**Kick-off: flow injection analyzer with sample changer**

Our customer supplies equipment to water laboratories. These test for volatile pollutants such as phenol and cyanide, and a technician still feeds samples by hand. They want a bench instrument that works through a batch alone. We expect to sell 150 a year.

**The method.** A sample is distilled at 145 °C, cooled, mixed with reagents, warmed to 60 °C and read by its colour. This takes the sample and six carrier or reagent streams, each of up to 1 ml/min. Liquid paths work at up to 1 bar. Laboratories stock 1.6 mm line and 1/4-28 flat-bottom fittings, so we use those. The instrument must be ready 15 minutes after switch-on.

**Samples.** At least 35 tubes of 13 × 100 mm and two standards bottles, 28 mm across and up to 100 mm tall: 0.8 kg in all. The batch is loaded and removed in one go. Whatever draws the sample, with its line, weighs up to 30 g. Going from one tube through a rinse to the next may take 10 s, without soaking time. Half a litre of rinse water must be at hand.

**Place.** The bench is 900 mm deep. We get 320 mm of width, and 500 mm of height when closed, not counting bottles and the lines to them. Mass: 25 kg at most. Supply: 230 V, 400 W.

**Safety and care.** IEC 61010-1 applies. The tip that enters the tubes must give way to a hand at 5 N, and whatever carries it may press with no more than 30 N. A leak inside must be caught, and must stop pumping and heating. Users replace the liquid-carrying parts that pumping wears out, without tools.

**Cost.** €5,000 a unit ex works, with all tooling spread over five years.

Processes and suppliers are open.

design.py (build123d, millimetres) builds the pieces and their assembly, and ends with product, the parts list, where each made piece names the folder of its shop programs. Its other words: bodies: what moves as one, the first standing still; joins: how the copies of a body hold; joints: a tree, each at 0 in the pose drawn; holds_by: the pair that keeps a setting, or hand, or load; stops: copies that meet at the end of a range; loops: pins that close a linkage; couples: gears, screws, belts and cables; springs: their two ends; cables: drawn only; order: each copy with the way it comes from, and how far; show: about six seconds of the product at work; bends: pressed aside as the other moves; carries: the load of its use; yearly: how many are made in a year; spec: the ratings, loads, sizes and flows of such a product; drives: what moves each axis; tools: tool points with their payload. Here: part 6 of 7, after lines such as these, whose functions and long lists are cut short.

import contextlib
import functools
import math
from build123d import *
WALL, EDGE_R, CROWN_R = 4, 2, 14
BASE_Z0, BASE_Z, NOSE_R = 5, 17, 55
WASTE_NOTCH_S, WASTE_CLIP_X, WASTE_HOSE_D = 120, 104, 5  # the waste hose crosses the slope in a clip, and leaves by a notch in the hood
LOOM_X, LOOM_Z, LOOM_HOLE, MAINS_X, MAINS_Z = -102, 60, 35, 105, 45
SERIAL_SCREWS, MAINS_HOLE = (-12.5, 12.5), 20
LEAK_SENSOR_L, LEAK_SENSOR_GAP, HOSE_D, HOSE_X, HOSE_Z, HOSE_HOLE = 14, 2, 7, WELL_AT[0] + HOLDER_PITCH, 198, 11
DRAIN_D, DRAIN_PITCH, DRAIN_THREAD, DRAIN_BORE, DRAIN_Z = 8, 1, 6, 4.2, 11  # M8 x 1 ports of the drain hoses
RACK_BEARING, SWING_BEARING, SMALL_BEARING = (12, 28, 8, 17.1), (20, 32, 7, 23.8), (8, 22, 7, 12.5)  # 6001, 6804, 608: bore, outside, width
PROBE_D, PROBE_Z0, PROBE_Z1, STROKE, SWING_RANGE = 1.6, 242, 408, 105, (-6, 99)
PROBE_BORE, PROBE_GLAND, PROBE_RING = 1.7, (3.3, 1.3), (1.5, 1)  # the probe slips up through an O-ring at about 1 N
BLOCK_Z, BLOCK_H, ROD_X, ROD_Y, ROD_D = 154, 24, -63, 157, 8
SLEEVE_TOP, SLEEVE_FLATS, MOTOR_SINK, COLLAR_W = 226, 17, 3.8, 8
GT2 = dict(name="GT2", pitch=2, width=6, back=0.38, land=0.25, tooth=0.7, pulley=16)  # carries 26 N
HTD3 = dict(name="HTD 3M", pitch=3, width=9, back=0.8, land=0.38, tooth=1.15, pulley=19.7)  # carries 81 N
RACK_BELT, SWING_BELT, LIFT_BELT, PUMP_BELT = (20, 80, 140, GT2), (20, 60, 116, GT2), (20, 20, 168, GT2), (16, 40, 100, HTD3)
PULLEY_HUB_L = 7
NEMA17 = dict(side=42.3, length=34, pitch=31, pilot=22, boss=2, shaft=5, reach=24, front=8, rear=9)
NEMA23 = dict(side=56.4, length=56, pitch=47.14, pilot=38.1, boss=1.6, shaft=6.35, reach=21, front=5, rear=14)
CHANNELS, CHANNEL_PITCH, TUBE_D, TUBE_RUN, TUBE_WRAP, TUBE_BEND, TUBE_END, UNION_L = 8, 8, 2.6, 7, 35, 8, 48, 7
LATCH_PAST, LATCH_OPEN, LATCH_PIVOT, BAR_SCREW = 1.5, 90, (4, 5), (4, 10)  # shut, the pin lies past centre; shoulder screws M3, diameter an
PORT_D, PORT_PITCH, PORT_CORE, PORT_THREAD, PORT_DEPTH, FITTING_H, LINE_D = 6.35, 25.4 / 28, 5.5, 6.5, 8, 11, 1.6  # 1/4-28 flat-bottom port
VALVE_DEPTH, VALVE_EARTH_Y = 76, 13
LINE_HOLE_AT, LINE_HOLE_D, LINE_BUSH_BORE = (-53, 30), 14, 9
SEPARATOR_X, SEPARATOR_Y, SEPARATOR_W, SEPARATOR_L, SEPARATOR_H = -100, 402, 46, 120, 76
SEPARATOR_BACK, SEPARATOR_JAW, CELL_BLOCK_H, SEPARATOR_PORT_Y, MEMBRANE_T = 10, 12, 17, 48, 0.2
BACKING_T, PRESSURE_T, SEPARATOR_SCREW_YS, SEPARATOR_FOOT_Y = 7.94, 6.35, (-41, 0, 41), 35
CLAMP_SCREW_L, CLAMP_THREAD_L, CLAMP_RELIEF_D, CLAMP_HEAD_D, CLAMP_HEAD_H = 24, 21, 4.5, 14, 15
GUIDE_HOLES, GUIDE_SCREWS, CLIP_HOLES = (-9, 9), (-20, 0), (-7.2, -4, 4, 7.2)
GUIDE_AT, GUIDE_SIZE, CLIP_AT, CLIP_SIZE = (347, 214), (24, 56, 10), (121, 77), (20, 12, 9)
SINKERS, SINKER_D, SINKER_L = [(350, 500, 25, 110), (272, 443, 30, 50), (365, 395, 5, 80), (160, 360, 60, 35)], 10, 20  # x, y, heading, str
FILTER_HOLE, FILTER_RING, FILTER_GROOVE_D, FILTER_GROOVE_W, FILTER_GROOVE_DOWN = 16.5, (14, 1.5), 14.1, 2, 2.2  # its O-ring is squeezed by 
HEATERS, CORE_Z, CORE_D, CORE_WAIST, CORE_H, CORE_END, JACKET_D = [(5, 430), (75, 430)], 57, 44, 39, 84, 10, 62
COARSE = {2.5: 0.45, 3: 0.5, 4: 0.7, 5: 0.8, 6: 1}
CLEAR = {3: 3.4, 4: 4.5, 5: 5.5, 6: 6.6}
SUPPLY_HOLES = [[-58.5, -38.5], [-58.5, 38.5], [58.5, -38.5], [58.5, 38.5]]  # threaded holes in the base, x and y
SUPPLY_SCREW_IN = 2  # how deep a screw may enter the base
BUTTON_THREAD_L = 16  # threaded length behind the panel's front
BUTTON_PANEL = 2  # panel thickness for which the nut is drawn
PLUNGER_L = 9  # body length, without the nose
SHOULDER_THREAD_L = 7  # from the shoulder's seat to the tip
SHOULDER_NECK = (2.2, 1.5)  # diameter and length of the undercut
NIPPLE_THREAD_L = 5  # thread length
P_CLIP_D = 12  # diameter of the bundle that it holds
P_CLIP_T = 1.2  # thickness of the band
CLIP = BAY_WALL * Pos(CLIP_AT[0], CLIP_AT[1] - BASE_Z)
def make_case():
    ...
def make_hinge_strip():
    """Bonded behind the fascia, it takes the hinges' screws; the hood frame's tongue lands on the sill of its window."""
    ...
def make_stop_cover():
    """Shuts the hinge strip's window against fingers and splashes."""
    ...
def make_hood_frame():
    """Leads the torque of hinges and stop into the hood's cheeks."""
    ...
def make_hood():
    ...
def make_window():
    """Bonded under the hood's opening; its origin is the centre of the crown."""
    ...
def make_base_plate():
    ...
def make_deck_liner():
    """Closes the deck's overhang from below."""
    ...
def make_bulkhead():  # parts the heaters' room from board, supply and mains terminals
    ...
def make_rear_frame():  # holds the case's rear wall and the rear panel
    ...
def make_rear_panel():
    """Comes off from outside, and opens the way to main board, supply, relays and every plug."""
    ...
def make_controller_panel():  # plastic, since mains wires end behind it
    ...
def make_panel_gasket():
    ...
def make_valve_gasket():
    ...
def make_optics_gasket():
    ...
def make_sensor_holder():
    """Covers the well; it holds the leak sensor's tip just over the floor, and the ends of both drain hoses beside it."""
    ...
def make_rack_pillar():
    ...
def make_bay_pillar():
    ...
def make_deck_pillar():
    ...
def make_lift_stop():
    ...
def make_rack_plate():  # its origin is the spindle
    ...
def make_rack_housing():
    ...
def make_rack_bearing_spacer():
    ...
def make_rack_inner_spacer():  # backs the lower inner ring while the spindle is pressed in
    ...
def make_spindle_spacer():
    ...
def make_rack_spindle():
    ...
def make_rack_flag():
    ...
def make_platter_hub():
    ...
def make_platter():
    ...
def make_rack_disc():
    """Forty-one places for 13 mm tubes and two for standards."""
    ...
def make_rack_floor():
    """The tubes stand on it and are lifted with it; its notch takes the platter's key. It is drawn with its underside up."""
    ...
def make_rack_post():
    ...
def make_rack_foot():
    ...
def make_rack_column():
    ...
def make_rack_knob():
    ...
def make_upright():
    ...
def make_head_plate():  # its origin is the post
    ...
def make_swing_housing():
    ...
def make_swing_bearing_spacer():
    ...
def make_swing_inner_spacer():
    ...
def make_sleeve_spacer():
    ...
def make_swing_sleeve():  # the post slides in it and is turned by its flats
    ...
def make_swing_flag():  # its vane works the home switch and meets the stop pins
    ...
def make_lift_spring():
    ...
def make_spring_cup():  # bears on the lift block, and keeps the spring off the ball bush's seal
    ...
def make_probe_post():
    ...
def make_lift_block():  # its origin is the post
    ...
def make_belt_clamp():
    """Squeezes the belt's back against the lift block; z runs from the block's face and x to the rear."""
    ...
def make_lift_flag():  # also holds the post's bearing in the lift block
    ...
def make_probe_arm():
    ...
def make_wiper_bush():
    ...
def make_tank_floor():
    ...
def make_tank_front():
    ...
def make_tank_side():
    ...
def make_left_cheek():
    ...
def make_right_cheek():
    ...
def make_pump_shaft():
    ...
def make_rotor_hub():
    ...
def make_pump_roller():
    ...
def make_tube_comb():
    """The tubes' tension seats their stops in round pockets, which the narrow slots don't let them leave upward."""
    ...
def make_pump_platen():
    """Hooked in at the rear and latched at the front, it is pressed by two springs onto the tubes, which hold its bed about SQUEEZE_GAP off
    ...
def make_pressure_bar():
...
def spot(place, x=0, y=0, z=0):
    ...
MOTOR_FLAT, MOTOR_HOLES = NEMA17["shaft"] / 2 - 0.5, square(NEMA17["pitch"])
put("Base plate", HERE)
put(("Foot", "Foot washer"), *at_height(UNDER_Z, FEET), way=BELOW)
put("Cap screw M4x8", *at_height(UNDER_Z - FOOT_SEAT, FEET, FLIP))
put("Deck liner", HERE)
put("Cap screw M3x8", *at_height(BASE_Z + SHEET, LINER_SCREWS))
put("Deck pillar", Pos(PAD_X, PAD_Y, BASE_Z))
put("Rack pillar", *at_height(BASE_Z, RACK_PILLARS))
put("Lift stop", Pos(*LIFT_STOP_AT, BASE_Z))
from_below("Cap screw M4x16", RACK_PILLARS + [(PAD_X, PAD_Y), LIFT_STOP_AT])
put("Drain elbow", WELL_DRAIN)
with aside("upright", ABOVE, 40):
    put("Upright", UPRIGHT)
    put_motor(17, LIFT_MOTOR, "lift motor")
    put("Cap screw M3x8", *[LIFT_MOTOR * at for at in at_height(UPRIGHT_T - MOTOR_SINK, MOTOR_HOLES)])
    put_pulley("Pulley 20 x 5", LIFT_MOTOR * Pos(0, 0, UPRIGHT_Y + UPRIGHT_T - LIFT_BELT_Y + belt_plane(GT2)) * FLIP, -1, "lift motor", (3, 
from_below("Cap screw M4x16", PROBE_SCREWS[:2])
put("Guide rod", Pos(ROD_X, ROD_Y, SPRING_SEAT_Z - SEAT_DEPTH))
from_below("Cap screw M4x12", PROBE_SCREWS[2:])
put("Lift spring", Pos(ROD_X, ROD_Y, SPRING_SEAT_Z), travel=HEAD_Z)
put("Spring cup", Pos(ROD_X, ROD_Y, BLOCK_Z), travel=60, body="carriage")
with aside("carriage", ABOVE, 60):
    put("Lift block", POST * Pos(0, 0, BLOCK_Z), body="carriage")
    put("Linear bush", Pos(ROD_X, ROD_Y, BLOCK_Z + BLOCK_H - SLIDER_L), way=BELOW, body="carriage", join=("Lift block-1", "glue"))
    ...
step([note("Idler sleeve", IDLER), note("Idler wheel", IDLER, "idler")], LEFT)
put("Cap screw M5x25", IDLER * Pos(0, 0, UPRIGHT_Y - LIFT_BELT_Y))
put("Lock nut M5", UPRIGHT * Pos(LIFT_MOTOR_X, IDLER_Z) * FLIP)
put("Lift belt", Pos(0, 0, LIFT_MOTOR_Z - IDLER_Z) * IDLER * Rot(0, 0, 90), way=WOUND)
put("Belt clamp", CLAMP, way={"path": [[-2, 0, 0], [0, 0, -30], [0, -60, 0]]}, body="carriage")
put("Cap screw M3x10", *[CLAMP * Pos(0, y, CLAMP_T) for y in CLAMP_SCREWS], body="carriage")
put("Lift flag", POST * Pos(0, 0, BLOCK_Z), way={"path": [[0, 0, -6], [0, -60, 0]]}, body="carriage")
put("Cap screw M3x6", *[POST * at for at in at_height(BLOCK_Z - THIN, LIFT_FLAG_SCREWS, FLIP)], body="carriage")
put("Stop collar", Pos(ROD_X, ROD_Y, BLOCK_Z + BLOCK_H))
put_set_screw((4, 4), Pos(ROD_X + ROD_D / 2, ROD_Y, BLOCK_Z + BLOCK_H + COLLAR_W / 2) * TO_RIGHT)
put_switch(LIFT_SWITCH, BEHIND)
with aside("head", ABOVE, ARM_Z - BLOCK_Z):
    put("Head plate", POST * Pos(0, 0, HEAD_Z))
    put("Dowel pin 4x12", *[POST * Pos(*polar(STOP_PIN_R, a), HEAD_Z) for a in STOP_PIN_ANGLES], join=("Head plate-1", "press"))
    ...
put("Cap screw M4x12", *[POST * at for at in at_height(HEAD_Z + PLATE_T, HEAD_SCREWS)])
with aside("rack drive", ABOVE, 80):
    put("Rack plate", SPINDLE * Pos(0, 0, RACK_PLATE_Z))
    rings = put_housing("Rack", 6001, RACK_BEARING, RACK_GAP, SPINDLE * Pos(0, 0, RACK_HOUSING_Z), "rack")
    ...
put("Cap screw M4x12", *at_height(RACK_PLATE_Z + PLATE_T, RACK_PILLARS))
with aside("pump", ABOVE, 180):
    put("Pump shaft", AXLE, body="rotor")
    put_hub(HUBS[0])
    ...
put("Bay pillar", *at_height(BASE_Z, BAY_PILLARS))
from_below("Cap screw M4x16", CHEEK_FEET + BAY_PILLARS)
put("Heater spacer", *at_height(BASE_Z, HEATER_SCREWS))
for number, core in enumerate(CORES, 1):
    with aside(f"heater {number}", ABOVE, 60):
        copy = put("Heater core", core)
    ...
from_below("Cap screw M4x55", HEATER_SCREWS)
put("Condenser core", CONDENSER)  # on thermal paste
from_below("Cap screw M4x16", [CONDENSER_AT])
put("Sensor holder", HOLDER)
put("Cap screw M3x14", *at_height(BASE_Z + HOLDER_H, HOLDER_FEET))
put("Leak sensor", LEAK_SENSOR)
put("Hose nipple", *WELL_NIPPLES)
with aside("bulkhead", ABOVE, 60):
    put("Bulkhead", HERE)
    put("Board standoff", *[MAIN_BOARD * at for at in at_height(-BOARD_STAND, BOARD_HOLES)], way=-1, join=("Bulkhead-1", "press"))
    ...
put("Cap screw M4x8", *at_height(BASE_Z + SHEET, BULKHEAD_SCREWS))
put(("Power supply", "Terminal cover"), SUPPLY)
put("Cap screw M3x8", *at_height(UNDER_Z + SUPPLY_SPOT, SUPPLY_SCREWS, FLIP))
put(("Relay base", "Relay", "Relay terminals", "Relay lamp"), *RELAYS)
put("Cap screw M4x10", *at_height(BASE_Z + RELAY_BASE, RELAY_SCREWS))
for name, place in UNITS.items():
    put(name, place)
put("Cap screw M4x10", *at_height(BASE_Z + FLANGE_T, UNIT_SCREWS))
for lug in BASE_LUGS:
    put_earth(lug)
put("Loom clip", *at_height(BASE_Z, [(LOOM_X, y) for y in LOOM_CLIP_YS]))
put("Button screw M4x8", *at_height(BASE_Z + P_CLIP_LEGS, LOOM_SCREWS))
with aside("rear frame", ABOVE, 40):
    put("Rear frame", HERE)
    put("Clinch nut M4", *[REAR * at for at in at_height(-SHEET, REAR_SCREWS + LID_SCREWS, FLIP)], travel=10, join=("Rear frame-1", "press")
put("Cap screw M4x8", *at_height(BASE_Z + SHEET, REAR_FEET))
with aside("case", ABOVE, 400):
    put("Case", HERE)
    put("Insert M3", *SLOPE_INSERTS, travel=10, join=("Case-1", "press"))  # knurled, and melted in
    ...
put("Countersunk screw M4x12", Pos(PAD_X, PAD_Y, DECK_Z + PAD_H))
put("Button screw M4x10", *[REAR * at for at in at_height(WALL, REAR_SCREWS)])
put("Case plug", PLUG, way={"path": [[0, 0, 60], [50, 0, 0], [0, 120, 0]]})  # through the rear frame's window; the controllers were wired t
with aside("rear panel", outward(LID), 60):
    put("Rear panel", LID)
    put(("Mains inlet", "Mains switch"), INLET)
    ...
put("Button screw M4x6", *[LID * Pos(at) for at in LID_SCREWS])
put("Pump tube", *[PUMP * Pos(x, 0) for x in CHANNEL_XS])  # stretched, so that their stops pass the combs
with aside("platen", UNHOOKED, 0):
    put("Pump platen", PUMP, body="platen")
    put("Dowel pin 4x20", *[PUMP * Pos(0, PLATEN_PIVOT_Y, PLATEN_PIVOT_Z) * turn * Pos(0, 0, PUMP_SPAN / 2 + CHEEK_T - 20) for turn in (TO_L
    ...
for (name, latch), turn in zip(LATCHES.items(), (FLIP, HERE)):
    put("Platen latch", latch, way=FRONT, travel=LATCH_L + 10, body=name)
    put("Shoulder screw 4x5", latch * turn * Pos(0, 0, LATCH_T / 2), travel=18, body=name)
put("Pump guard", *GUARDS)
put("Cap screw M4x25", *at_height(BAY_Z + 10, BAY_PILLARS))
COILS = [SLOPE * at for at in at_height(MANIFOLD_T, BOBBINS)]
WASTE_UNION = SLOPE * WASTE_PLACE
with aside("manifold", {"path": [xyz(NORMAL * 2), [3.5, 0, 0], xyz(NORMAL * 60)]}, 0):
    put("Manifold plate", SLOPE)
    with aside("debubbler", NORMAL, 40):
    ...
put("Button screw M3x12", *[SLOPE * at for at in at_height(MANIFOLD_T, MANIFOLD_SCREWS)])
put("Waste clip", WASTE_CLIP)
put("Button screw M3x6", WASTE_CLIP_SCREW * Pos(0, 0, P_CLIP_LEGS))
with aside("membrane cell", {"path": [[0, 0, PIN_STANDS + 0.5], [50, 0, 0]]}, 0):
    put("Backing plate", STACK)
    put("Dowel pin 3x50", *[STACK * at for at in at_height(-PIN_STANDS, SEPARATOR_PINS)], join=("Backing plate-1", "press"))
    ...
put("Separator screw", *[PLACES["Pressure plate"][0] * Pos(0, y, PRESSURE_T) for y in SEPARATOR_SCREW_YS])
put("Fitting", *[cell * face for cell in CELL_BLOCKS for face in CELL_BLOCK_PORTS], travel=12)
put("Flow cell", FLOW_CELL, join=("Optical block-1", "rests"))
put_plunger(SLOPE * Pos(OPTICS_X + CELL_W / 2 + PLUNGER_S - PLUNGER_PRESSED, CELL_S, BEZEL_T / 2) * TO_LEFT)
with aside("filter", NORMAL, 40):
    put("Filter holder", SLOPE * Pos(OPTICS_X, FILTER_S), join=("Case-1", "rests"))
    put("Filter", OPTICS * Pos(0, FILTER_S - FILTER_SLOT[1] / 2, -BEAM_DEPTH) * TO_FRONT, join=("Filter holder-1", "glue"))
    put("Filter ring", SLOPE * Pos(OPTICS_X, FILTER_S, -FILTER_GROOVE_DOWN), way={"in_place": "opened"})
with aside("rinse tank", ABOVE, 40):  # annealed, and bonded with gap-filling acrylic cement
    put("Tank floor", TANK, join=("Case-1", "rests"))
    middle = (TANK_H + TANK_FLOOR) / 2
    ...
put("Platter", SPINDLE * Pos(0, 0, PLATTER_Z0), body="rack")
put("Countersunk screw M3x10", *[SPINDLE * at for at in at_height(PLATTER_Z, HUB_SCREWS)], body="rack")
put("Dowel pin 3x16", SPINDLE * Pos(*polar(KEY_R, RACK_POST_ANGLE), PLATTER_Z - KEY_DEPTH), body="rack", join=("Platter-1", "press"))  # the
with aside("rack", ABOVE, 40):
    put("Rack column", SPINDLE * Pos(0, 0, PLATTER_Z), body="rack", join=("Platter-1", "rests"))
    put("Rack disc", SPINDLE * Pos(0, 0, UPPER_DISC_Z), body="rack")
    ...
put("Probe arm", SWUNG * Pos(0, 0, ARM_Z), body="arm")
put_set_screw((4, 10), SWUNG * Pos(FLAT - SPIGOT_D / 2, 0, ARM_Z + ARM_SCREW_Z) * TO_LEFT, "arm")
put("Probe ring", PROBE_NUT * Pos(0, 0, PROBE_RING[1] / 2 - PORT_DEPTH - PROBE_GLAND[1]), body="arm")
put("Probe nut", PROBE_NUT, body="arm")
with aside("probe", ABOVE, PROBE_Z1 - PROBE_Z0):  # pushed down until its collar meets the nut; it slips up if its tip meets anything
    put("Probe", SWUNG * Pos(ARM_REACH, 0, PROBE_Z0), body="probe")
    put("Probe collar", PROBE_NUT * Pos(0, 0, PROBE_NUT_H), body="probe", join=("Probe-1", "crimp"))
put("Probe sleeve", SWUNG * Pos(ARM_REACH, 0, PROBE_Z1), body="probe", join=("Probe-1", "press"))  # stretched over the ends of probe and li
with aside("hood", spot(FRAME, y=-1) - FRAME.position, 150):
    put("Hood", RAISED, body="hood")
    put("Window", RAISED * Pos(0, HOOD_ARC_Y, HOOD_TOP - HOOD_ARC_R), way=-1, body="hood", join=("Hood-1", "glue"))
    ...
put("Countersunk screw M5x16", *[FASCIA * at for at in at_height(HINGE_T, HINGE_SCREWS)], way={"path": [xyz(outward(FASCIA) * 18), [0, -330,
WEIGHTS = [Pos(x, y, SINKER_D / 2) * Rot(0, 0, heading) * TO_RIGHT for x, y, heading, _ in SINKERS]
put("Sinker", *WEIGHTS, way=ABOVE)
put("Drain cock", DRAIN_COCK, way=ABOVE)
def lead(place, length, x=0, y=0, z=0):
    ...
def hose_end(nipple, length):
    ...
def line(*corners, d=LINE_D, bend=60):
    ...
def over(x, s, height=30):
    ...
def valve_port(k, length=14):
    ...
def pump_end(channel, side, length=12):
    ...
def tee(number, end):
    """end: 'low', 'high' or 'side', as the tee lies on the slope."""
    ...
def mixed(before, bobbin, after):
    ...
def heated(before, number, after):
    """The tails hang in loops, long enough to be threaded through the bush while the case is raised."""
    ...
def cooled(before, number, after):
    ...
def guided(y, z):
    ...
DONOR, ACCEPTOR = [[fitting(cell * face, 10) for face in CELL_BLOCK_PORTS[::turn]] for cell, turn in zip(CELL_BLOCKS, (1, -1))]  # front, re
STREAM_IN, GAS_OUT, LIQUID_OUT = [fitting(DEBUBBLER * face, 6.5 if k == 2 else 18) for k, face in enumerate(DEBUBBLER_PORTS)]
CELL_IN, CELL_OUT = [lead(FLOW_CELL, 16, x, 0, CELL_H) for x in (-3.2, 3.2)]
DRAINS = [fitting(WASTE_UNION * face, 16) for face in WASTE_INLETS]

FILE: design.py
line(*pump_end(1, 1), (0, 338, 192), *guided(GUIDE_HOLES[0], 5), (-43, 420, 250), over(-52, 30, 56), *valve_port(2, 24)[::-1])
line(*valve_port(3, 18), over(-40, 40, 48), *tee(0, "low")[::-1])
line(*pump_end(2, 1), (-27, 362, 215), (-32, 372, 288), over(8, -36, 76), *tee(0, "side")[::-1])
heated(tee(0, "high"), 0, DONOR[1][::-1])
line(*pump_end(3, 1), (20, 345, 240), (-45, 350, 296), *ACCEPTOR[0][::-1])
cooled(ACCEPTOR[1], 0, [over(0, -22, 48), *tee(1, "low")[::-1]])
line(*pump_end(4, 1), (56, 362, 205), over(56, -50), *tee(1, "side")[::-1])
mixed([*tee(1, "high"), over(70, 70), over(74, 138, 34)], COILS[0], [over(48, 158, 36), *tee(3, "high")[::-1]])
line(*pump_end(5, 1), (64, 362, 205), over(64, -40, 34), over(84, 60, 34), *tee(3, "side")[::-1])
mixed([*tee(3, "low"), over(22, 112, 42), over(-3, 126, 32), over(-3, 155, 16)], COILS[1], [over(-24, 150, 36), over(-6, 110, 38), *tee(2, "high")[::-1]])
line(*pump_end(6, 1), (70, 362, 205), over(70, -50, 38), over(20, 30, 38), *tee(2, "side")[::-1])
heated(tee(2, "low"), 1, [over(-30, -10, 52), *STREAM_IN[::-1]])
line(*LIQUID_OUT, LIQUID_OUT[1] + Vector(0, 0, 70), over(40, 40, 46), *CELL_IN[::-1])
line(*GAS_OUT, (60, 345, 285), (112, 315, 215), (112, 215, 200), *pump_end(7, -1, 17)[::-1])  # the pump draws the gas off, with a quarter of the stream
line(*pump_end(7, 1), (76, 356, 222), over(76, -56, 54), over(20, 0, 50), over(-12, 70, 44), *tee(4, "low")[::-1])
cooled([*DONOR[0], (-52, 380, 304)], 1, [over(-48, 60, 40), *tee(4, "side")[::-1]])
line(*tee(4, "high"), over(-12, 156, 56), *DRAINS[0][::-1])
line(*CELL_OUT, over(92, 156, 56), *DRAINS[2][::-1])
line(*pump_end(0, 1, 15), (74, 362, 212), over(74, -50, 42), over(76, 60, 50), over(40, 120, 62), *DRAINS[1][::-1])
waste_up = P_CLIP_T + WASTE_HOSE_D / 2
line(*hose_end(WASTE_UNION * WASTE_OUTLET, 30), over(84, WASTE_NOTCH_S, waste_up), over(160, WASTE_NOTCH_S, waste_up), (172, 545, 190), (215, 560, 50), (212, 640, 3), (155, 700, 3), (155, 690, 70), (205, 610, 40), (195, 550, 3), (155, 630, 3), d=WASTE_HOSE_D, bend=80)
for k, weight in enumerate(WEIGHTS):
    top, bottom = [spot(CLIP, CLIP_HOLES[k], y, CLIP_SIZE[2] / 2) for y in (40, -45)]
    line(*pump_end(k + 1, -1, 14), top + Vector(-25, -4, 25), top, bottom, (168 + 6 * k, 222, 3), spot(weight, z=-SINKERS[k][3]), *lead(weight, SINKER_L + 12, z=-6), bend=120)
line(*pump_end(5, -1, 14), (120, 215, 200), (145, 300, 185), (235, 280, 160), (310, 200, 90), (290, 90, 12), (215, 35, 1), (142, 60, 1), bend=200)
line(*pump_end(6, -1, 10), (142, 215, 120), (160, 235, 40), (235, 245, 20), (275, 150, 4), (250, 70, 1), (135, 30, 1), (145, -40, 1), (205, -40, 1), (232, 45, 1), bend=200)


# ================================================================ the pieces
ALUMINIUM, SHEET_ALUMINIUM, GALVANISED = "aluminium 6061-T6", "aluminium 5052-H32", "galvanised steel DX51D"
STAINLESS, SHEET_STAINLESS, ACETAL, FOAM = "stainless steel 303", "stainless steel 304", "acetal (POM)", "foam"
IVORY, WHITE, BLACK = "#e4e2d8 paint", "#eeeeea plastic", "black plastic"
MOTOR_17 = "hybrid stepper motor NEMA 17, 34 long, with socket, D shaft 5, 1.3 A, 0.26 N m"
MOTOR_23 = "hybrid stepper motor NEMA 23, 56 long, with socket, D shaft 6.35, 1.5 A, 1.2 N m"
INJECTION_VALVE = "six-port two-position injection valve with stepper motor actuator, 24 V 1 A, 0.6 N m, earth point M4"
BALL_PLUNGER = "ball plunger M4 x 9, slot, stainless steel, 4 to 9 N"
CARTRIDGE = "cartridge heater 8 x 60, 230 V 150 W, sealed end, silicone leads of 1 m"
LOW_CARTRIDGE = "cartridge heater 8 x 60, 230 V 100 W, sealed end, silicone leads of 1 m"
THERMAL_CUTOUT = "ceramic bimetal disc thermostat, 180 C, single-operation thermal cut-out, 10 A"
LOW_CUTOUT = "ceramic bimetal disc thermostat, 80 C, single-operation thermal cut-out, 10 A"
CASE_CONNECTOR = "keyed, latching connector, 15 poles, 600 V 10 A, plug and flanged socket"
TEMPERATURE_CONTROLLER = "panel temperature controller 48 x 48, IP65 front with gasket, 12 V output for SSR, terminal cover"
SOLID_STATE_RELAY = "solid state relay 10 A, 24 to 380 V AC, control 3 to 32 V DC"
POWER_SUPPLY = "enclosed power supply 24 V 150 W, 6.5 A, 159 x 97 x 30"
MAINS_INLET = "IEC appliance inlet with switch and fuse, C14, 10 A, screwed"
AXIAL_FAN = "axial fan 60 x 60 x 25, 24 V, 38 m3/h"
PUSH_BUTTON = "panel push button 19 mm, latching, flush, 5 A"
EMERGENCY_STOP = "emergency stop button 19 mm, latching, red mushroom head 30, 1 NC 5 A"
RING_TERMINAL = "crimp ring terminal M4, red, 0.5-1.5 mm2"
RUBBER_FOOT = "rubber foot 20 x 10, screw hole M4, 9 kg"
TORQUE_HINGE = "torque hinge 50 x 50, left, 2.5 N m, for M5"


def thread(d, z0, z1, x=0, y=0, male=False, pitch=None):
    return {"male": male, "d": d, "pitch": pitch or COARSE[d], "from": [x, y, z0], "to": [x, y, z1]}


def cross_thread(d, bore, outside, z):
    return {"male": False, "d": d, "pitch": COARSE[d], "from": [outside / 2, 0, z], "to": [bore / 2, 0, z]}


def made(name, material, finish, **more):
    return {name: {"folder": name.lower().replace(" ", "_"), "material": material, "finish": finish, **more}}


def bought(name, material, finish, grams, **more):
    return {"bought": name, "material": material, "finish": finish, "grams": grams, **more}


def stainless(standard):
    return {"bought": standard, "material": "stainless steel 304", "finish": "stainless steel"}


def belt(sizes):
    teeth, form = sizes[2:]
    name = f"timing belt {form['name']}, {form['width']} wide, endless, {teeth * form['pitch']} long, {teeth} teeth"
    return bought(name, "rubber", "black rubber", round(0.0019 * teeth * form["pitch"] * form["width"] * form["tooth"], 1))


def standoff(length):
    threads = [thread(3, 0, -6, male=True), thread(3, length, length - min(length - 1, 7))]
    return bought(f"brass hexagon spacer M3 x {length}, male and female", "brass", "brass", round(0.3 + 0.19 * length, 1), threads=threads)


def shoulder_screw(d, length):
    threads = [thread(3, -SHOULDER_NECK[1], -SHOULDER_THREAD_L, male=True)]
    return bought(f"stainless shoulder screw {d} x {length}, M3", "stainless steel 303", "stainless steel", round(1.2 + 0.1 * length, 1), threads=threads)


PIECES = {
    **made("Case", "ABS V0", IVORY),
    **made("Hood", "ABS V0", IVORY),
    **made("Window", "acrylic", "smoke grey, clear"),
    **made("Hinge strip", ALUMINIUM, "aluminium"),
    **made("Stop cover", "ABS V0", BLACK),
    **made("Hood frame", "aluminium 7075-T6", "anodised aluminium"),
    **made("Base plate", ALUMINIUM, "#4f524f paint"),
    **made("Deck liner", SHEET_ALUMINIUM, IVORY),
    **made("Bulkhead", SHEET_ALUMINIUM, "aluminium"),
    **made("Rear frame", SHEET_ALUMINIUM, "aluminium"),
    **made("Rear panel", SHEET_ALUMINIUM, "aluminium"),
    **made("Controller panel", "ABS V0", IVORY),
    **made("Panel gasket", FOAM, "black rubber"),  # all three of soft closed-cell EPDM
    **made("Valve gasket", FOAM, "black rubber"),
    **made("Optics gasket", FOAM, "black rubber"),
    **made("Sensor holder", ACETAL, WHITE),
    **made("Deck pillar", ALUMINIUM, "aluminium"),
    **made("Rack pillar", ALUMINIUM, "aluminium"),
    **made("Bay pillar", ALUMINIUM, "aluminium"),
    **made("Lift stop", ALUMINIUM, "aluminium"),
    **made("Rack plate", ALUMINIUM, "aluminium"),
    **made("Rack housing", ALUMINIUM, "aluminium"),
    **made("Rack bearing spacer", ALUMINIUM, "aluminium"),
    **made("Rack inner spacer", ALUMINIUM, "aluminium"),
    **made("Spindle spacer", ALUMINIUM, "aluminium"),
    **made("Rack spindle", STAINLESS, "stainless steel"),
    **made("Rack flag", ALUMINIUM, "aluminium"),
    **made("Platter hub", ALUMINIUM, "aluminium"),
    **made("Platter", ACETAL, WHITE),
    **made("Rack disc", ACETAL, WHITE),
    **made("Rack floor", ACETAL, WHITE),
    **made("Rack post", ACETAL, WHITE),
    **made("Rack foot", ACETAL, WHITE),
    **made("Rack column", ACETAL, WHITE),
    **made("Rack knob", ACETAL, WHITE),
    **made("Upright", ALUMINIUM, "aluminium"),
    **made("Head plate", ALUMINIUM, "aluminium"),
    **made("Swing housing", ALUMINIUM, "aluminium"),
    **made("Swing bearing spacer", ALUMINIUM, "aluminium"),
    **made("Swing inner spacer", ALUMINIUM, "aluminium"),
    **made("Sleeve spacer", ALUMINIUM, "aluminium"),
    **made("Swing sleeve", "phosphor bronze", "bronze"),
    **made("Swing flag", ALUMINIUM, "aluminium"),
    **made("Probe post", "stainless steel 420", "blackened steel"),
    **made("Lift block", ALUMINIUM, "aluminium"),
    **made("Belt clamp", ALUMINIUM, "aluminium"),
    **made("Lift flag", SHEET_STAINLESS, "stainless steel"),
    **made("Lift spring", "spring steel", "steel"),
    **made("Probe arm", ALUMINIUM, "anodised aluminium"),
    **made("Wiper bush", ACETAL, WHITE),
    **made("Tank floor", "acrylic", "clear"),
    **made("Tank front", "acrylic", "clear"),
    **made("Tank side", "acrylic", "clear"),
    **made("Left cheek", ALUMINIUM, "anodised aluminium"),
    **made("Right cheek", ALUMINIUM, "anodised aluminium"),
    **made("Pump shaft", STAINLESS, "stainless steel"),
    **made("Rotor hub", ALUMINIUM, "anodised aluminium"),
    **made("Pump roller", STAINLESS, "stainless steel"),
    **made("Tube comb", ACETAL, BLACK),
    **made("Pump platen", ALUMINIUM, "black anodised aluminium"),
    **made("Platen spring", SHEET_STAINLESS, "stainless steel"),
    **made("Pump guard", ACETAL, BLACK),
    **made("Drip tray", ACETAL, WHITE),
    **made("Manifold plate", "acrylic", "clear"),
    **made("Mixing tee", "acrylic", "clear"),
    **made("Bobbin", "acrylic", "clear"),
    **made("Debubbler", "acrylic", "clear"),
    **made("Debubbler cover", "acrylic", "clear"),
    **made("Separator frame", ALUMINIUM, "anodised aluminium", threads=[thread(6, SEPARATOR_H, SEPARATOR_H - SEPARATOR_JAW, SEPARATOR_SCREW_X, y) for y in SEPARATOR_SCREW_YS]),
    **made("Separator block", "PTFE", WHITE),  # the grade with 25% glass, against creep in its hot ports
    **made("Backing plate", ALUMINIUM, "anodised aluminium"),
    **made("Pressure plate", ALUMINIUM, "black anodised aluminium"),
    **made("Separator screw", STAINLESS, "stainless steel", threads=[thread(6, 0, CLAMP_THREAD_L, male=True)]),
    **made("Line guide", ACETAL, WHITE),
    **made("Line clip", ACETAL, WHITE),
    **made("Sinker", "acrylic", "clear"),
    **made("Heater core", ALUMINIUM, "aluminium"),
    **made("Condenser core", ALUMINIUM, "aluminium"),
    **made("Optical block", ALUMINIUM, "black anodised aluminium"),
    **made("Filter holder", ALUMINIUM, "black anodised aluminium"),
    **made("Cell bezel", ACETAL, BLACK),
    **made("Detector shield", GALVANISED, "zinc steel"),
    **made("Main board", "FR4", "green"),
    **made("Photometer board", "FR4", "green"),
    **made("Spring cup", ACETAL, WHITE),
    **made("Pressure bar", ALUMINIUM, "black anodised aluminium"),
    **made("Platen latch", ALUMINIUM, "black anodised aluminium"),
    **made("Waste union", "acrylic", "clear"),
    "Motor 17 caps": bought(MOTOR_17, "die-cast aluminium", "aluminium", 53, threads=[thread(3, 0, -4.5, x, y) for x, y in MOTOR_HOLES]),
    "Motor 17 stator": bought(MOTOR_17, "laminated steel", "black paint", 163),
    "Motor 17 shaft": bought(MOTOR_17, "stainless steel 303", "ground steel", 4),
    "Motor 23 caps": bought(MOTOR_23, "die-cast aluminium", "aluminium", 106),
    "Motor 23 stator": bought(MOTOR_23, "laminated steel", "black paint", 585),
    "Motor 23 shaft": bought(MOTOR_23, "stainless steel 303", "ground steel", 6),

    "Pulley 20 x 5": bought("timing pulley GT2, 20 teeth, 6 mm belt, bore 5", "aluminium", "aluminium", 6, threads=[cross_thread(3, 5, 16, PULLEY_HUB_L / 2)]),
    "Pulley 16 x 6": bought("timing pulley HTD 3M, 16 teeth, 9 mm belt, bore 6.35", "aluminium", "aluminium", 6, threads=[cross_thread(3, 6.35, 14, PULLEY_HUB_L / 2)]),
    "Pulley 40 x 8": bought("timing pulley HTD 3M, 40 teeth, 9 mm belt, bore 8", "aluminium", "aluminium", 46, threads=[cross_thread(4, 8, 28, PULLEY_HUB_L / 2)]),
    "Pulley 60 x 20": bought("timing pulley GT2, 60 teeth, 6 mm belt, bore 20, two M4 holes opposite", "aluminium", "aluminium", 27, threads=[cross_thread(4, side * 20, side * 30, PULLEY_HUB_L / 2) for side in (1, -1)]),
    "Pulley 80 x 12": bought("timing pulley GT2, 80 teeth, 6 mm belt, bore 12", "aluminium", "aluminium", 53, threads=[cross_thread(4, 12, 25, PULLEY_HUB_L / 2)]),
    "Idler wheel": bought("idler pulley GT2, 20 teeth, on ball bearings, bore 5", "aluminium", "aluminium", 3),
    "Idler sleeve": bought("idler pulley GT2, 20 teeth, on ball bearings, bore 5", "steel", "ground steel", 2),
    "Rack belt": belt(RACK_BELT),
    "Swing belt": belt(SWING_BELT),
    "Lift belt": belt(LIFT_BELT),
    "Pump belt": belt(PUMP_BELT),
    "Bearing 6001 outer ring": {"bought": "BEARING 6001"},
    "Bearing 6001 inner ring": {"bought": "BEARING 6001"},
    "Bearing 6804 outer ring": {"bought": "BEARING 6804"},
    "Bearing 6804 inner ring": {"bought": "BEARING 6804"},
    "Bearing 608 outer ring": {"bought": "BEARING 608"},
    "Bearing 608 inner ring": {"bought": "BEARING 608"},
    "Linear bush": bought("linear ball bush 8 x 15 x 17, short, 176 N", "bearing steel", "ground steel", 11),
    "Guide rod": bought("hardened linear shaft 8 h6, one end tapped M4", "hardened steel", "ground steel", 74, threads=[thread(4, 0, 13)]),
    "Stop collar": bought("shaft collar DIN 705 A 8", "steel", "zinc steel", 9, threads=[cross_thread(4, ROD_D, 16, COLLAR_W / 2)]),
    "Roller bush": bought("flanged polymer bush 4 x 6 x 5", "bearing polymer", "beige plastic", 0.2),
    "Plunger": bought(BALL_PLUNGER, "stainless steel 303", "stainless steel", 0.7, threads=[thread(4, -PLUNGER_L, 0, male=True)]),
    "Plunger ball": bought(BALL_PLUNGER, "hardened steel", "hardened steel", 0.06),
    "Home switch": bought("slotted optical switch 5 V, 3 mm gap, with plug", "PBT", "black plastic", 2),
    "Pump tube": bought("two-stop peristaltic pump tube with end unions, TPE, bore 0.9", "TPE", "#e3cf9a rubber", 0.8, tube=TUBE_D),
    "Leak sensor": bought("optical leak sensor M6, 5 V", "polysulfone", "black plastic", 3, threads=[thread(6, 0, -LEAK_SENSOR_L, male=True)]),
    "Valve drive": bought(INJECTION_VALVE, "aluminium and steel", "black paint", 380, threads=[thread(4, -VALVE_DEPTH, 8 - VALVE_DEPTH, 0, VALVE_EARTH_Y)]),
    "Valve stator": bought(INJECTION_VALVE, "PEEK", "#c9a574 plastic", 13),
    "Valve rotor": bought(INJECTION_VALVE, "PEEK on steel", "#c9a574 plastic", 14),
    "Fitting": bought("flangeless nut 1/4-28 with ferrule, PEEK, for 1.6 mm tube", "PEEK", "#d2b183 plastic", 0.9, threads=[thread(PORT_D, 2, -6, male=True, pitch=PORT_PITCH)]),
    "Probe nut": bought("finger-tight nut 1/4-28, flat nose, ETFE, for 1.6 mm tube", "ETFE", "white plastic", 2.5, threads=[thread(PORT_D, 2, -6, male=True, pitch=PORT_PITCH)]),
    "Probe": bought("stainless steel 316 capillary 1.6 x 0.8, hard drawn, cut to length", "stainless steel 316", "stainless steel", 2),
    "Probe collar": bought("swaged ferrule for 1.6 mm tube, stainless steel 316", "stainless steel 316", "stainless steel", 0.15),
    "Probe ring": {"bought": "ORING 1.5x1", "material": "rubber FKM"},
    "Filter ring": {"bought": "ORING 14x1.5", "material": "rubber FKM"},
    "Probe sleeve": bought("silicone tube 1.2 x 2.8, cut to length", "silicone", "white rubber", 0.1),
    "Membrane": bought("porous PTFE membrane, 0.25 mm", "PTFE", "white plastic", 0.6),
    "Flow cell": bought("quartz flow cell 12.5 x 12.5, 10 mm path", "glass", "black glass", 13),
    "Filter": bought("interference filter 8 x 3", "glass", "clear", 0.4),
    "Beam splitter": bought("beam splitter cube 10, 50:50", "glass", "clear", 2.5),
    "Beam window": bought("fused silica window 8 x 2", "glass", "clear", 0.2),
    "Photodiode": bought("silicon photodiode, TO-5 can", "steel and glass", "nickel", 1),
    "Source lamp": {"bought": "LED 5"},
    "Status lamp": {"bought": "LED 3", "finish": "dark green plastic"},
    "Cartridge heater": bought(CARTRIDGE, "stainless steel 304", "stainless steel", 12.7),
    "Cartridge plug": bought(CARTRIDGE, "ceramic", "white ceramic", 0.3),
    "Cartridge leads": bought(CARTRIDGE, "copper", "white rubber", 2.3),
    "Low cartridge heater": bought(LOW_CARTRIDGE, "stainless steel 304", "stainless steel", 12.7),
    "Low cartridge plug": bought(LOW_CARTRIDGE, "ceramic", "white ceramic", 0.3),
    "Low cartridge leads": bought(LOW_CARTRIDGE, "copper", "white rubber", 2.3),
    "Cut-out": bought(THERMAL_CUTOUT, "steatite ceramic", "white ceramic", 4.2),
    "Cut-out cap": bought(THERMAL_CUTOUT, "aluminium", "aluminium", 0.8),
    "Cut-out bracket": bought(THERMAL_CUTOUT, "stainless steel", "stainless steel", 1.5),
    "Cut-out tabs": bought(THERMAL_CUTOUT, "nickel-plated steel", "nickel", 1.4),
    "Low cut-out": bought(LOW_CUTOUT, "steatite ceramic", "white ceramic", 4.2),
    "Low cut-out cap": bought(LOW_CUTOUT, "aluminium", "aluminium", 0.8),
    "Low cut-out bracket": bought(LOW_CUTOUT, "stainless steel", "stainless steel", 1.5),
    "Low cut-out tabs": bought(LOW_CUTOUT, "nickel-plated steel", "nickel", 1.4),
    "Cut-out boot": bought("silicone terminal boot for a disc thermostat, 200 C", "silicone", "#a8553a rubber", 2.5),
    "Pt100": bought("screw-in temperature sensor Pt100, M4", "stainless steel 304", "stainless steel", 3, threads=[thread(4, 0, -8, male=True)]),
    "Heater jacket": bought("silicone foam insulating tube 43 x 10, 200 C", "silicone foam", "#a8553a rubber", 32),
    "Heater spacer": bought("steatite spacer M4 x 40", "ceramic", "white ceramic", 3.9),
    "Controller": bought(TEMPERATURE_CONTROLLER, "ABS", "black plastic", 110),
    "Controller terminals": bought(TEMPERATURE_CONTROLLER, "zinc steel", "zinc steel", 6.6),
    "Controller cover": bought(TEMPERATURE_CONTROLLER, "PC", "clear", 3.5),
    "Cable tie": bought("cable tie 2.5 x 100, cut off", "PA6", "white plastic", 0.15),
    "Relay base": bought(SOLID_STATE_RELAY, "aluminium", "aluminium", 20.5),
    "Relay": bought(SOLID_STATE_RELAY, "white plastic, potted", "white plastic", 75),
    "Relay terminals": bought(SOLID_STATE_RELAY, "brass, nickel plated", "nickel", 7.6),
    "Relay lamp": bought(SOLID_STATE_RELAY, "clear red plastic", "red plastic", 0.01),
    "Heater relay": bought("flange-mount power relay, shrouded tabs, 1 NO 250 V 20 A, coil 24 V 1 W", "PBT", "black plastic", 33),
    "Distribution block": bought("push-in distribution terminal block, 2 poles x 6 wires, 2.5 mm2, 450 V 24 A", "PA6", "grey plastic", 24),
    "Case socket": bought(CASE_CONNECTOR, "PA6", "white plastic", 16),
    "Case plug": bought(CASE_CONNECTOR, "PA6", "white plastic", 12),
    "Power supply": bought(POWER_SUPPLY, "aluminium", "aluminium", 480, threads=[thread(3, 0, SUPPLY_SCREW_IN, x, y) for x, y in SUPPLY_HOLES]),
    "Terminal cover": bought(POWER_SUPPLY, "PC", "clear", 2),
    "Mains inlet": bought(MAINS_INLET, "PA6", "black plastic", 28),
    "Mains switch": bought(MAINS_INLET, "PC", "red plastic", 1.5),
    "Fan frame": bought(AXIAL_FAN, "PBT, glass-filled", "black plastic", 38),
    "Fan rotor": bought(AXIAL_FAN, "PBT, glass-filled", "dark grey plastic", 26),
    "Fan leads": bought(AXIAL_FAN, "copper wire in PVC", "red plastic", 0.2),
    "Run button": bought(PUSH_BUTTON, "stainless steel 304", "stainless steel", 21.6, threads=[thread(19, 0, -BUTTON_THREAD_L, male=True, pitch=1)]),
    "Run button cap": bought(PUSH_BUTTON, "stainless steel 304", "stainless steel", 3.6),
    "Stop button": bought(EMERGENCY_STOP, "PA6", "black plastic", 16, threads=[thread(19, 0, -BUTTON_THREAD_L, male=True, pitch=1)]),
    "Stop button cap": bought(EMERGENCY_STOP, "PA6", "red plastic", 8),
    "Controller clamp": bought("ratchet mounting clip for a 48 x 48 controller", "ABS", "grey plastic", 6),
    "Run button nut": bought("hexagon panel nut M19 x 1", "nickel brass", "nickel", 4.2, threads=[thread(19, -BUTTON_PANEL, -BUTTON_PANEL - 3, pitch=1)]),
    "Serial socket": bought("D-sub socket, 9 pins, solder cups, M3 inserts", "steel and PBT", "nickel", 7, threads=[thread(3, 0, -3, x) for x in SERIAL_SCREWS]),
    "Earth lug": bought(RING_TERMINAL, "copper, tinned", "tin", 0.6),
    "Earth lug sleeve": bought(RING_TERMINAL, "PVC", "red plastic", 0.1),
    "Heater lug": bought("bare crimp ring terminal M4, nickel, 0.5-1.5 mm2", "nickel-plated steel", "nickel", 0.6),
    "Loom clip": bought("nylon P-clip 12 mm, 10 wide, M4, black", "PA6", "black plastic", 0.95, flexible=True),
    "Waste clip": bought("nylon P-clip 5 mm, 10 wide, M3, white", "PA6", "white plastic", 0.55, flexible=True),
    "Loom grommet": bought("rubber grommet 35 x 28, 1.5 mm panel", "rubber", "black rubber", 4),
    "Mains grommet": bought("rubber grommet for a 20 mm hole, 20 x 15, 1.5 mm panel", "rubber", "black rubber", 2),
    "Hose grommet": bought("rubber grommet for an 11 mm hole, 11 x 7, 1.5 mm panel", "rubber", "black rubber", 0.8),
    "Line bush": bought("silicone grommet for a 14 mm hole, 14 x 9, 4 mm panel, 200 C", "silicone", "white rubber", 1.4),
    "Hose nipple": bought("hose nipple M8 x 1 with sealing ring and clamp nut, bore 4, for a 5 x 7 hose, PVDF", "PVDF", "black plastic", 2, threads=[thread(DRAIN_D, 0, -NIPPLE_THREAD_L, male=True, pitch=DRAIN_PITCH)]),
    "Drain elbow": bought("swivelling hose elbow M8 x 1 with sealing ring and clamp nut, bore 4, for a 5 x 7 hose, PVDF", "PVDF", "black plastic", 4, threads=[thread(DRAIN_D, 0, -NIPPLE_THREAD_L, male=True, pitch=DRAIN_PITCH)]),
    "Drain cock": bought("plug cock with clamp nuts, for a 5 x 7 hose, PP", "PP", "black plastic", 4),
    "Waste nipple": bought("hose nipple 1/4-28 with sealing ring and clamp nut, for a 3 x 5 hose, PP", "PP", "white plastic", 0.8, threads=[thread(PORT_D, 0, -NIPPLE_THREAD_L, male=True, pitch=PORT_PITCH)]),
    "Foot": bought(RUBBER_FOOT, "rubber", "black rubber", 2.8),
    "Foot washer": bought(RUBBER_FOOT, "zinc steel", "zinc steel", 0.6),
    "Hinge fixed leaf": bought(TORQUE_HINGE, "zinc die-cast", "#e4e2d8 paint", 60),
    "Hinge moving leaf": bought(TORQUE_HINGE, "zinc die-cast", "#e4e2d8 paint", 49),
    "Hinge pin": bought(TORQUE_HINGE, "stainless steel 303", "stainless steel", 11),
    "Shoulder screw 4x5": shoulder_screw(*LATCH_PIVOT),
    "Shoulder screw 4x10": shoulder_screw(*BAR_SCREW),
    "Jack post": standoff(5),
    "Standoff M3x8": standoff(8),
    "Standoff M3x15": standoff(15),
    "Cap screw M3x6": stainless("ISO4762 M3x6"),
    "Cap screw M3x8": stainless("ISO4762 M3x8"),
    "Cap screw M3x10": stainless("ISO4762 M3x10"),
    "Cap screw M3x14": stainless("ISO4762 M3x14"),
    "Cap screw M3x18": stainless("ISO4762 M3x18"),
    "Cap screw M3x20": stainless("ISO4762 M3x20"),
    "Cap screw M4x8": stainless("ISO4762 M4x8"),
    "Cap screw M4x10": stainless("ISO4762 M4x10"),
    "Cap screw M4x12": stainless("ISO4762 M4x12"),
    "Cap screw M4x16": stainless("ISO4762 M4x16"),
    "Cap screw M4x25": stainless("ISO4762 M4x25"),
    "Cap screw M4x55": stainless("ISO4762 M4x55"),
    "Cap screw M5x25": stainless("ISO4762 M5x25"),
    "Cap screw M6x30": stainless("ISO4762 M6x30"),
    "Button screw M3x6": stainless("ISO7380 M3x6"),
    "Button screw M3x8": stainless("ISO7380 M3x8"),
    "Button screw M3x10": stainless("ISO7380 M3x10"),
    "Button screw M3x12": stainless("ISO7380 M3x12"),
    "Button screw M4x6": stainless("ISO7380 M4x6"),
    "Button screw M4x8": stainless("ISO7380 M4x8"),
    "Button screw M4x10": stainless("ISO7380 M4x10"),
    "Button screw M4x12": stainless("ISO7380 M4x12"),
    "Button screw M4x14": stainless("ISO7380 M4x14"),
    "Button screw M5x12": stainless("ISO7380 M5x12"),
    "Countersunk screw M3x8": stainless("ISO10642 M3x8"),
    "Countersunk screw M3x10": stainless("ISO10642 M3x10"),
    "Countersunk screw M3x16": stainless("ISO10642 M3x16"),
    "Countersunk screw M4x12": stainless("ISO10642 M4x12"),
    "Countersunk screw M4x40": stainless("ISO10642 M4x40"),
    "Countersunk screw M5x16": stainless("ISO10642 M5x16"),
    "Set screw M3x4": {"bought": "ISO4026 M3x4"},
    "Set screw M3x5": {"bought": "ISO4026 M3x5"},
    "Set screw M3x6": {"bought": "ISO4026 M3x6"},
    "Set screw M4x4": {"bought": "ISO4026 M4x4"},
    "Set screw M4x6": {"bought": "ISO4026 M4x6"},
    "Set screw M4x8": {"bought": "ISO4026 M4x8"},
    "Set screw M4x10": {"bought": "ISO4026 M4x10"},
    "Lock nut M4": {"bought": "ISO10511 M4"},
    "Lock nut M5": {"bought": "ISO7040 M5"},
    "Nut M3": {"bought": "ISO4032 M3"},
    "Nut M4": {"bought": "ISO4032 M4"},
    "Toothed washer": bought("toothed lock washer DIN 6798 A, M4", "spring steel", "zinc steel", 0.2),
    "Washer M4": {"bought": "ISO7089 M4"},
    "Dowel pin 3x10": {"bought": "ISO2338 3x10"},
    "Dowel pin 3x16": {"bought": "ISO2338 3x16"},
    "Dowel pin 3x50": {"bought": "ISO2338 3x50"},
    "Dowel pin 4x12": {"bought": "ISO2338 4x12"},
    "Dowel pin 4x20": {"bought": "ISO2338 4x20"},
    "Insert M3": {"bought": "INSERT M3x4"},
    "Stop insert": {"bought": "INSERT M3x5"},
    "Insert M4x6": {"bought": "INSERT M4x6"},
    "Clinch nut M4": {"bought": "CLINCH M4"},
    "Board standoff": {"bought": "STANDOFF M3x8"},
}


def placed(name, part):
    return [place * part for place in PLACES[name]]


if __name__ == "__main__":
    assembly = Compound(children=[
        *placed("Case", make_case()),  # Case
        *placed("Hood", make_hood()),  # Hood
        *placed("Window", make_window()),  # Window
        *placed("Hinge strip", make_hinge_strip()),  # Hinge strip
        *placed("Stop cover", make_stop_cover()),  # Stop cover
        *placed("Hood frame", make_hood_frame()),  # Hood frame
        *placed("Base plate", make_base_plate()),  # Base plate
        *placed("Deck liner", make_deck_liner()),  # Deck liner
        *placed("Bulkhead", make_bulkhead()),  # Bulkhead
        *placed("Rear frame", make_rear_frame()),  # Rear frame
        *placed("Rear panel", make_rear_panel()),  # Rear panel
        *placed("Controller panel", make_controller_panel()),  # Controller panel
        *placed("Panel gasket", make_panel_gasket()),  # Panel gasket
        *placed("Valve gasket", make_valve_gasket()),  # Valve gasket
        *placed("Optics gasket", make_optics_gasket()),  # Optics gasket
        *placed("Sensor holder", make_sensor_holder()),  # Sensor holder
        *placed("Deck pillar", make_deck_pillar()),  # Deck pillar
        *placed("Rack pillar", make_rack_pillar()),  # Rack pillar
        *placed("Bay pillar", make_bay_pillar()),  # Bay pillar
        *placed("Lift stop", make_lift_stop()),  # Lift stop
        *placed("Rack plate", make_rack_plate()),  # Rack plate
        *placed("Rack housing", make_rack_housing()),  # Rack housing
        *placed("Rack bearing spacer", make_rack_bearing_spacer()),  # Rack bearing spacer
        *placed("Rack inner spacer", make_rack_inner_spacer()),  # Rack inner spacer
        *placed("Spindle spacer", make_spindle_spacer()),  # Spindle spacer
        *placed("Rack spindle", make_rack_spindle()),  # Rack spindle
        *placed("Rack flag", make_rack_flag()),  # Rack flag
        *placed("Platter hub", make_platter_hub()),  # Platter hub
        *placed("Platter", make_platter()),  # Platter
        *placed("Rack disc", make_rack_disc()),  # Rack disc
        *placed("Rack floor", make_rack_floor()),  # Rack floor
        *placed("Rack post", make_rack_post()),  # Rack post
        *placed("Rack foot", make_rack_foot()),  # Rack foot
        *placed("Rack column", make_rack_column()),  # Rack column
        *placed("Rack knob", make_rack_knob()),  # Rack knob
        *placed("Upright", make_upright()),  # Upright
        *placed("Head plate", make_head_plate()),  # Head plate
        *placed("Swing housing", make_swing_housing()),  # Swing housing
        *placed("Swing bearing spacer", make_swing_bearing_spacer()),  # Swing bearing spacer
        *placed("Swing inner spacer", make_swing_inner_spacer()),  # Swing inner spacer
        *placed("Sleeve spacer", make_sleeve_spacer()),  # Sleeve spacer
        *placed("Swing sleeve", make_swing_sleeve()),  # Swing sleeve
        *placed("Swing flag", make_swing_flag()),  # Swing flag
        *placed("Probe post", make_probe_post()),  # Probe post
        *placed("Lift block", make_lift_block()),  # Lift block
        *placed("Belt clamp", make_belt_clamp()),  # Belt clamp
        *placed("Lift flag", make_lift_flag()),  # Lift flag
        *placed("Lift spring", make_lift_spring()),  # Lift spring
        *placed("Probe arm", make_probe_arm()),  # Probe arm
        *placed("Wiper bush", make_wiper_bush()),  # Wiper bush
        *placed("Tank floor", make_tank_floor()),  # Tank floor
        *placed("Tank front", make_tank_front()),  # Tank front
        *placed("Tank side", make_tank_side()),  # Tank side
        *placed("Left cheek", make_left_cheek()),  # Left cheek
        *placed("Right cheek", make_right_cheek()),  # Right cheek
        *placed("Pump shaft", make_pump_shaft()),  # Pump shaft
        *placed("Rotor hub", make_rotor_hub()),  # Rotor hub
        *placed("Pump roller", make_pump_roller()),  # Pump roller
        *placed("Tube comb", make_tube_comb()),  # Tube comb
        *placed("Pump platen", make_pump_platen()),  # Pump platen
        *placed("Platen spring", make_platen_spring()),  # Platen spring
        *placed("Pump guard", make_pump_guard()),  # Pump guard
        *placed("Drip tray", make_drip_tray()),  # Drip tray
        *placed("Manifold plate", make_manifold_plate()),  # Manifold plate
        *placed("Mixing tee", make_mixing_tee()),  # Mixing tee
        *placed("Bobbin", make_bobbin()),  # Bobbin
        *placed("Debubbler", make_debubbler()),  # Debubbler
        *placed("Debubbler cover", make_debubbler_cover()),  # Debubbler cover
        *placed("Separator frame", make_separator_frame()),  # Separator frame
        *placed("Separator block", make_separator_block()),  # Separator block
        *placed("Backing plate", make_backing_plate()),  # Backing plate
        *placed("Pressure plate", make_pressure_plate()),  # Pressure plate
        *placed("Separator screw", make_separator_screw()),  # Separator screw
        *placed("Line guide", make_line_guide()),  # Line guide
        *placed("Line clip", make_line_clip()),  # Line clip
        *placed("Sinker", make_sinker()),  # Sinker
        *placed("Heater core", make_heater_core()),  # Heater core
        *placed("Condenser core", make_condenser_core()),  # Condenser core
        *placed("Optical block", make_optical_block()),  # Optical block
        *placed("Filter holder", make_filter_holder()),  # Filter holder
        *placed("Cell bezel", make_cell_bezel()),  # Cell bezel
        *placed("Detector shield", make_detector_shield()),  # Detector shield
        *placed("Main board", make_main_board()),  # Main board
        *placed("Photometer board", make_photometer_board()),  # Photometer board
        *placed("Spring cup", make_spring_cup()),  # Spring cup
        *placed("Pressure bar", make_pressure_bar()),  # Pressure bar
        *placed("Platen latch", make_platen_latch()),  # Platen latch
        *placed("Waste union", make_waste_union()),  # Waste union
        *placed("Motor 17 caps", make_stepper_caps(NEMA17)),  # Motor 17 caps
        *placed("Motor 17 stator", make_stepper_stator(NEMA17)),  # Motor 17 stator
        *placed("Motor 17 shaft", make_stepper_shaft(NEMA17)),  # Motor 17 shaft
        *placed("Motor 23 caps", make_stepper_caps(NEMA23)),  # Motor 23 caps
        *placed("Motor 23 stator", make_stepper_stator(NEMA23)),  # Motor 23 stator
        *placed("Motor 23 shaft", make_stepper_shaft(NEMA23)),  # Motor 23 shaft
        *placed("Pulley 20 x 5", make_pulley(GT2, 20, 5, 16, 3)),  # Pulley 20 x 5
        *placed("Pulley 16 x 6", make_pulley(HTD3, 16, 6.35, 14, 3)),  # Pulley 16 x 6
        *placed("Pulley 40 x 8", make_pulley(HTD3, 40, 8, 28, 4)),  # Pulley 40 x 8
        *placed("Pulley 60 x 20", make_pulley(GT2, 60, 20, 30, 4, phase=3, plunger=True)),  # Pulley 60 x 20
        *placed("Pulley 80 x 12", make_pulley(GT2, 80, 12, 25, 4)),  # Pulley 80 x 12
        *placed("Idler wheel", make_idler_wheel()),  # Idler wheel
        *placed("Idler sleeve", make_idler_sleeve()),  # Idler sleeve
        *placed("Rack belt", make_belt(*RACK_BELT)),  # Rack belt
        *placed("Swing belt", make_belt(*SWING_BELT)),  # Swing belt
        *placed("Lift belt", make_belt(*LIFT_BELT)),  # Lift belt
        *placed("Pump belt", make_belt(*PUMP_BELT)),  # Pump belt
        *placed("Bearing 6001 outer ring", make_outer_ring(RACK_BEARING)),  # Bearing 6001 outer ring
        *placed("Bearing 6001 inner ring", make_inner_ring(RACK_BEARING)),  # Bearing 6001 inner ring
        *placed("Bearing 6804 outer ring", make_outer_ring(SWING_BEARING)),  # Bearing 6804 outer ring
        *placed("Bearing 6804 inner ring", make_inner_ring(SWING_BEARING)),  # Bearing 6804 inner ring

        *placed("Bearing 608 outer ring", make_outer_ring(SMALL_BEARING)),  # Bearing 608 outer ring
        *placed("Bearing 608 inner ring", make_inner_ring(SMALL_BEARING)),  # Bearing 608 inner ring
        *placed("Linear bush", make_linear_bush()),  # Linear bush
        *placed("Guide rod", make_guide_rod()),  # Guide rod
        *placed("Stop collar", make_stop_collar()),  # Stop collar
        *placed("Roller bush", make_roller_bush()),  # Roller bush
        *placed("Plunger", make_plunger_body()),  # Plunger
        *placed("Plunger ball", make_plunger_ball()),  # Plunger ball
        *placed("Home switch", make_optical_switch()),  # Home switch
        *placed("Pump tube", make_pump_tube()),  # Pump tube
        *placed("Leak sensor", make_threaded_sensor(6, LEAK_SENSOR_L, 10)),  # Leak sensor
        *placed("Valve drive", make_valve_drive()),  # Valve drive
        *placed("Valve stator", make_valve_stator()),  # Valve stator
        *placed("Valve rotor", make_valve_rotor()),  # Valve rotor
        *placed("Fitting", make_fitting()),  # Fitting
        *placed("Probe nut", make_fitting(13, PROBE_BORE)),  # Probe nut
        *placed("Probe", sleeve(PROBE_D, 0.8, 0, PROBE_Z1 - PROBE_Z0)),  # Probe
        *placed("Probe collar", make_probe_collar()),  # Probe collar
        *placed("Probe ring", make_o_ring(*PROBE_RING)),  # Probe ring
        *placed("Filter ring", make_o_ring(*FILTER_RING)),  # Filter ring
        *placed("Probe sleeve", sleeve(3, PROBE_D - 0.2, -6, 6)),  # Probe sleeve
        *placed("Membrane", make_membrane()),  # Membrane
        *placed("Flow cell", make_flow_cell()),  # Flow cell
        *placed("Filter", make_filter()),  # Filter
        *placed("Beam splitter", make_splitter()),  # Beam splitter
        *placed("Beam window", make_beam_window()),  # Beam window
        *placed("Photodiode", make_photodiode()),  # Photodiode
        *placed("Source lamp", make_led(5)),  # Source lamp
        *placed("Status lamp", make_led(3)),  # Status lamp
        *placed("Cartridge heater", make_cartridge_rod()),  # Cartridge heater
        *placed("Cartridge plug", make_cartridge_end_plug()),  # Cartridge plug
        *placed("Cartridge leads", make_cartridge_leads()),  # Cartridge leads
        *placed("Low cartridge heater", make_cartridge_rod()),  # Low cartridge heater
        *placed("Low cartridge plug", make_cartridge_end_plug()),  # Low cartridge plug
        *placed("Low cartridge leads", make_cartridge_leads()),  # Low cartridge leads
        *placed("Cut-out", make_cutout_body()),  # Cut-out
        *placed("Cut-out cap", make_cutout_cap()),  # Cut-out cap
        *placed("Cut-out bracket", make_cutout_bracket()),  # Cut-out bracket
        *placed("Cut-out tabs", make_cutout_tabs()),  # Cut-out tabs
        *placed("Low cut-out", make_cutout_body()),  # Low cut-out
        *placed("Low cut-out cap", make_cutout_cap()),  # Low cut-out cap
        *placed("Low cut-out bracket", make_cutout_bracket()),  # Low cut-out bracket
        *placed("Low cut-out tabs", make_cutout_tabs()),  # Low cut-out tabs
        *placed("Cut-out boot", make_cutout_boot()),  # Cut-out boot
        *placed("Pt100", make_threaded_sensor(4, 8, 7)),  # Pt100
        *placed("Heater jacket", make_heater_jacket()),  # Heater jacket
        *placed("Heater spacer", sleeve(8, 4.2, 0, CORE_Z - BASE_Z)),  # Heater spacer
        *placed("Controller", make_controller_case()),  # Controller
        *placed("Controller terminals", make_controller_terminals()),  # Controller terminals
        *placed("Controller cover", make_controller_cover()),  # Controller cover
        *placed("Cable tie", make_cable_tie()),  # Cable tie
        *placed("Relay base", make_relay_base()),  # Relay base
        *placed("Relay", make_relay_body()),  # Relay
        *placed("Relay terminals", make_relay_terminals()),  # Relay terminals
        *placed("Relay lamp", make_relay_lamp()),  # Relay lamp
        *placed("Heater relay", make_heater_relay()),  # Heater relay
        *placed("Distribution block", make_distribution_block()),  # Distribution block
        *placed("Case socket", make_case_socket()),  # Case socket
        *placed("Case plug", make_case_plug()),  # Case plug
        *placed("Power supply", make_power_supply()),  # Power supply
        *placed("Terminal cover", make_terminal_cover()),  # Terminal cover
        *placed("Mains inlet", make_mains_inlet()),  # Mains inlet
        *placed("Mains switch", make_mains_switch()),  # Mains switch
        *placed("Fan frame", make_fan_frame()),  # Fan frame
        *placed("Fan rotor", make_fan_rotor()),  # Fan rotor
        *placed("Fan leads", make_fan_leads()),  # Fan leads
        *placed("Run button", make_run_button()),  # Run button
        *placed("Run button cap", make_run_button_cap()),  # Run button cap
        *placed("Stop button", make_run_button()),  # Stop button
        *placed("Stop button cap", make_stop_button_cap()),  # Stop button cap
        *placed("Controller clamp", make_controller_clamp()),  # Controller clamp
        *placed("Run button nut", make_run_button_nut()),  # Run button nut
        *placed("Serial socket", make_serial_socket()),  # Serial socket
        *placed("Earth lug", make_earth_lug()),  # Earth lug
        *placed("Earth lug sleeve", make_earth_lug_sleeve()),  # Earth lug sleeve
        *placed("Heater lug", make_earth_lug()),  # Heater lug
        *placed("Loom clip", make_p_clip(P_CLIP_D, 4.4)),  # Loom clip
        *placed("Waste clip", make_p_clip(WASTE_HOSE_D, CLEAR[3])),  # Waste clip
        *placed("Loom grommet", make_grommet(LOOM_HOLE, 28)),  # Loom grommet
        *placed("Mains grommet", make_grommet(MAINS_HOLE, 15)),  # Mains grommet
        *placed("Hose grommet", make_grommet(HOSE_HOLE, HOSE_D, lip=1)),  # Hose grommet
        *placed("Line bush", make_grommet(LINE_HOLE_D, LINE_BUSH_BORE, WALL, lip=1)),  # Line bush
        *placed("Hose nipple", make_hose_nipple(DRAIN_D, 11, 4, HOSE_D)),  # Hose nipple
        *placed("Drain elbow", make_drain_elbow()),  # Drain elbow
        *placed("Drain cock", make_drain_cock()),  # Drain cock
        *placed("Waste nipple", make_hose_nipple(PORT_D, 9, 2.2, WASTE_HOSE_D)),  # Waste nipple
        *placed("Foot", make_foot()),  # Foot
        *placed("Foot washer", make_foot_washer()),  # Foot washer
        *placed("Hinge fixed leaf", make_hinge_fixed_leaf()),  # Hinge fixed leaf
        *placed("Hinge moving leaf", make_hinge_moving_leaf()),  # Hinge moving leaf
        *placed("Hinge pin", make_hinge_pin()),  # Hinge pin
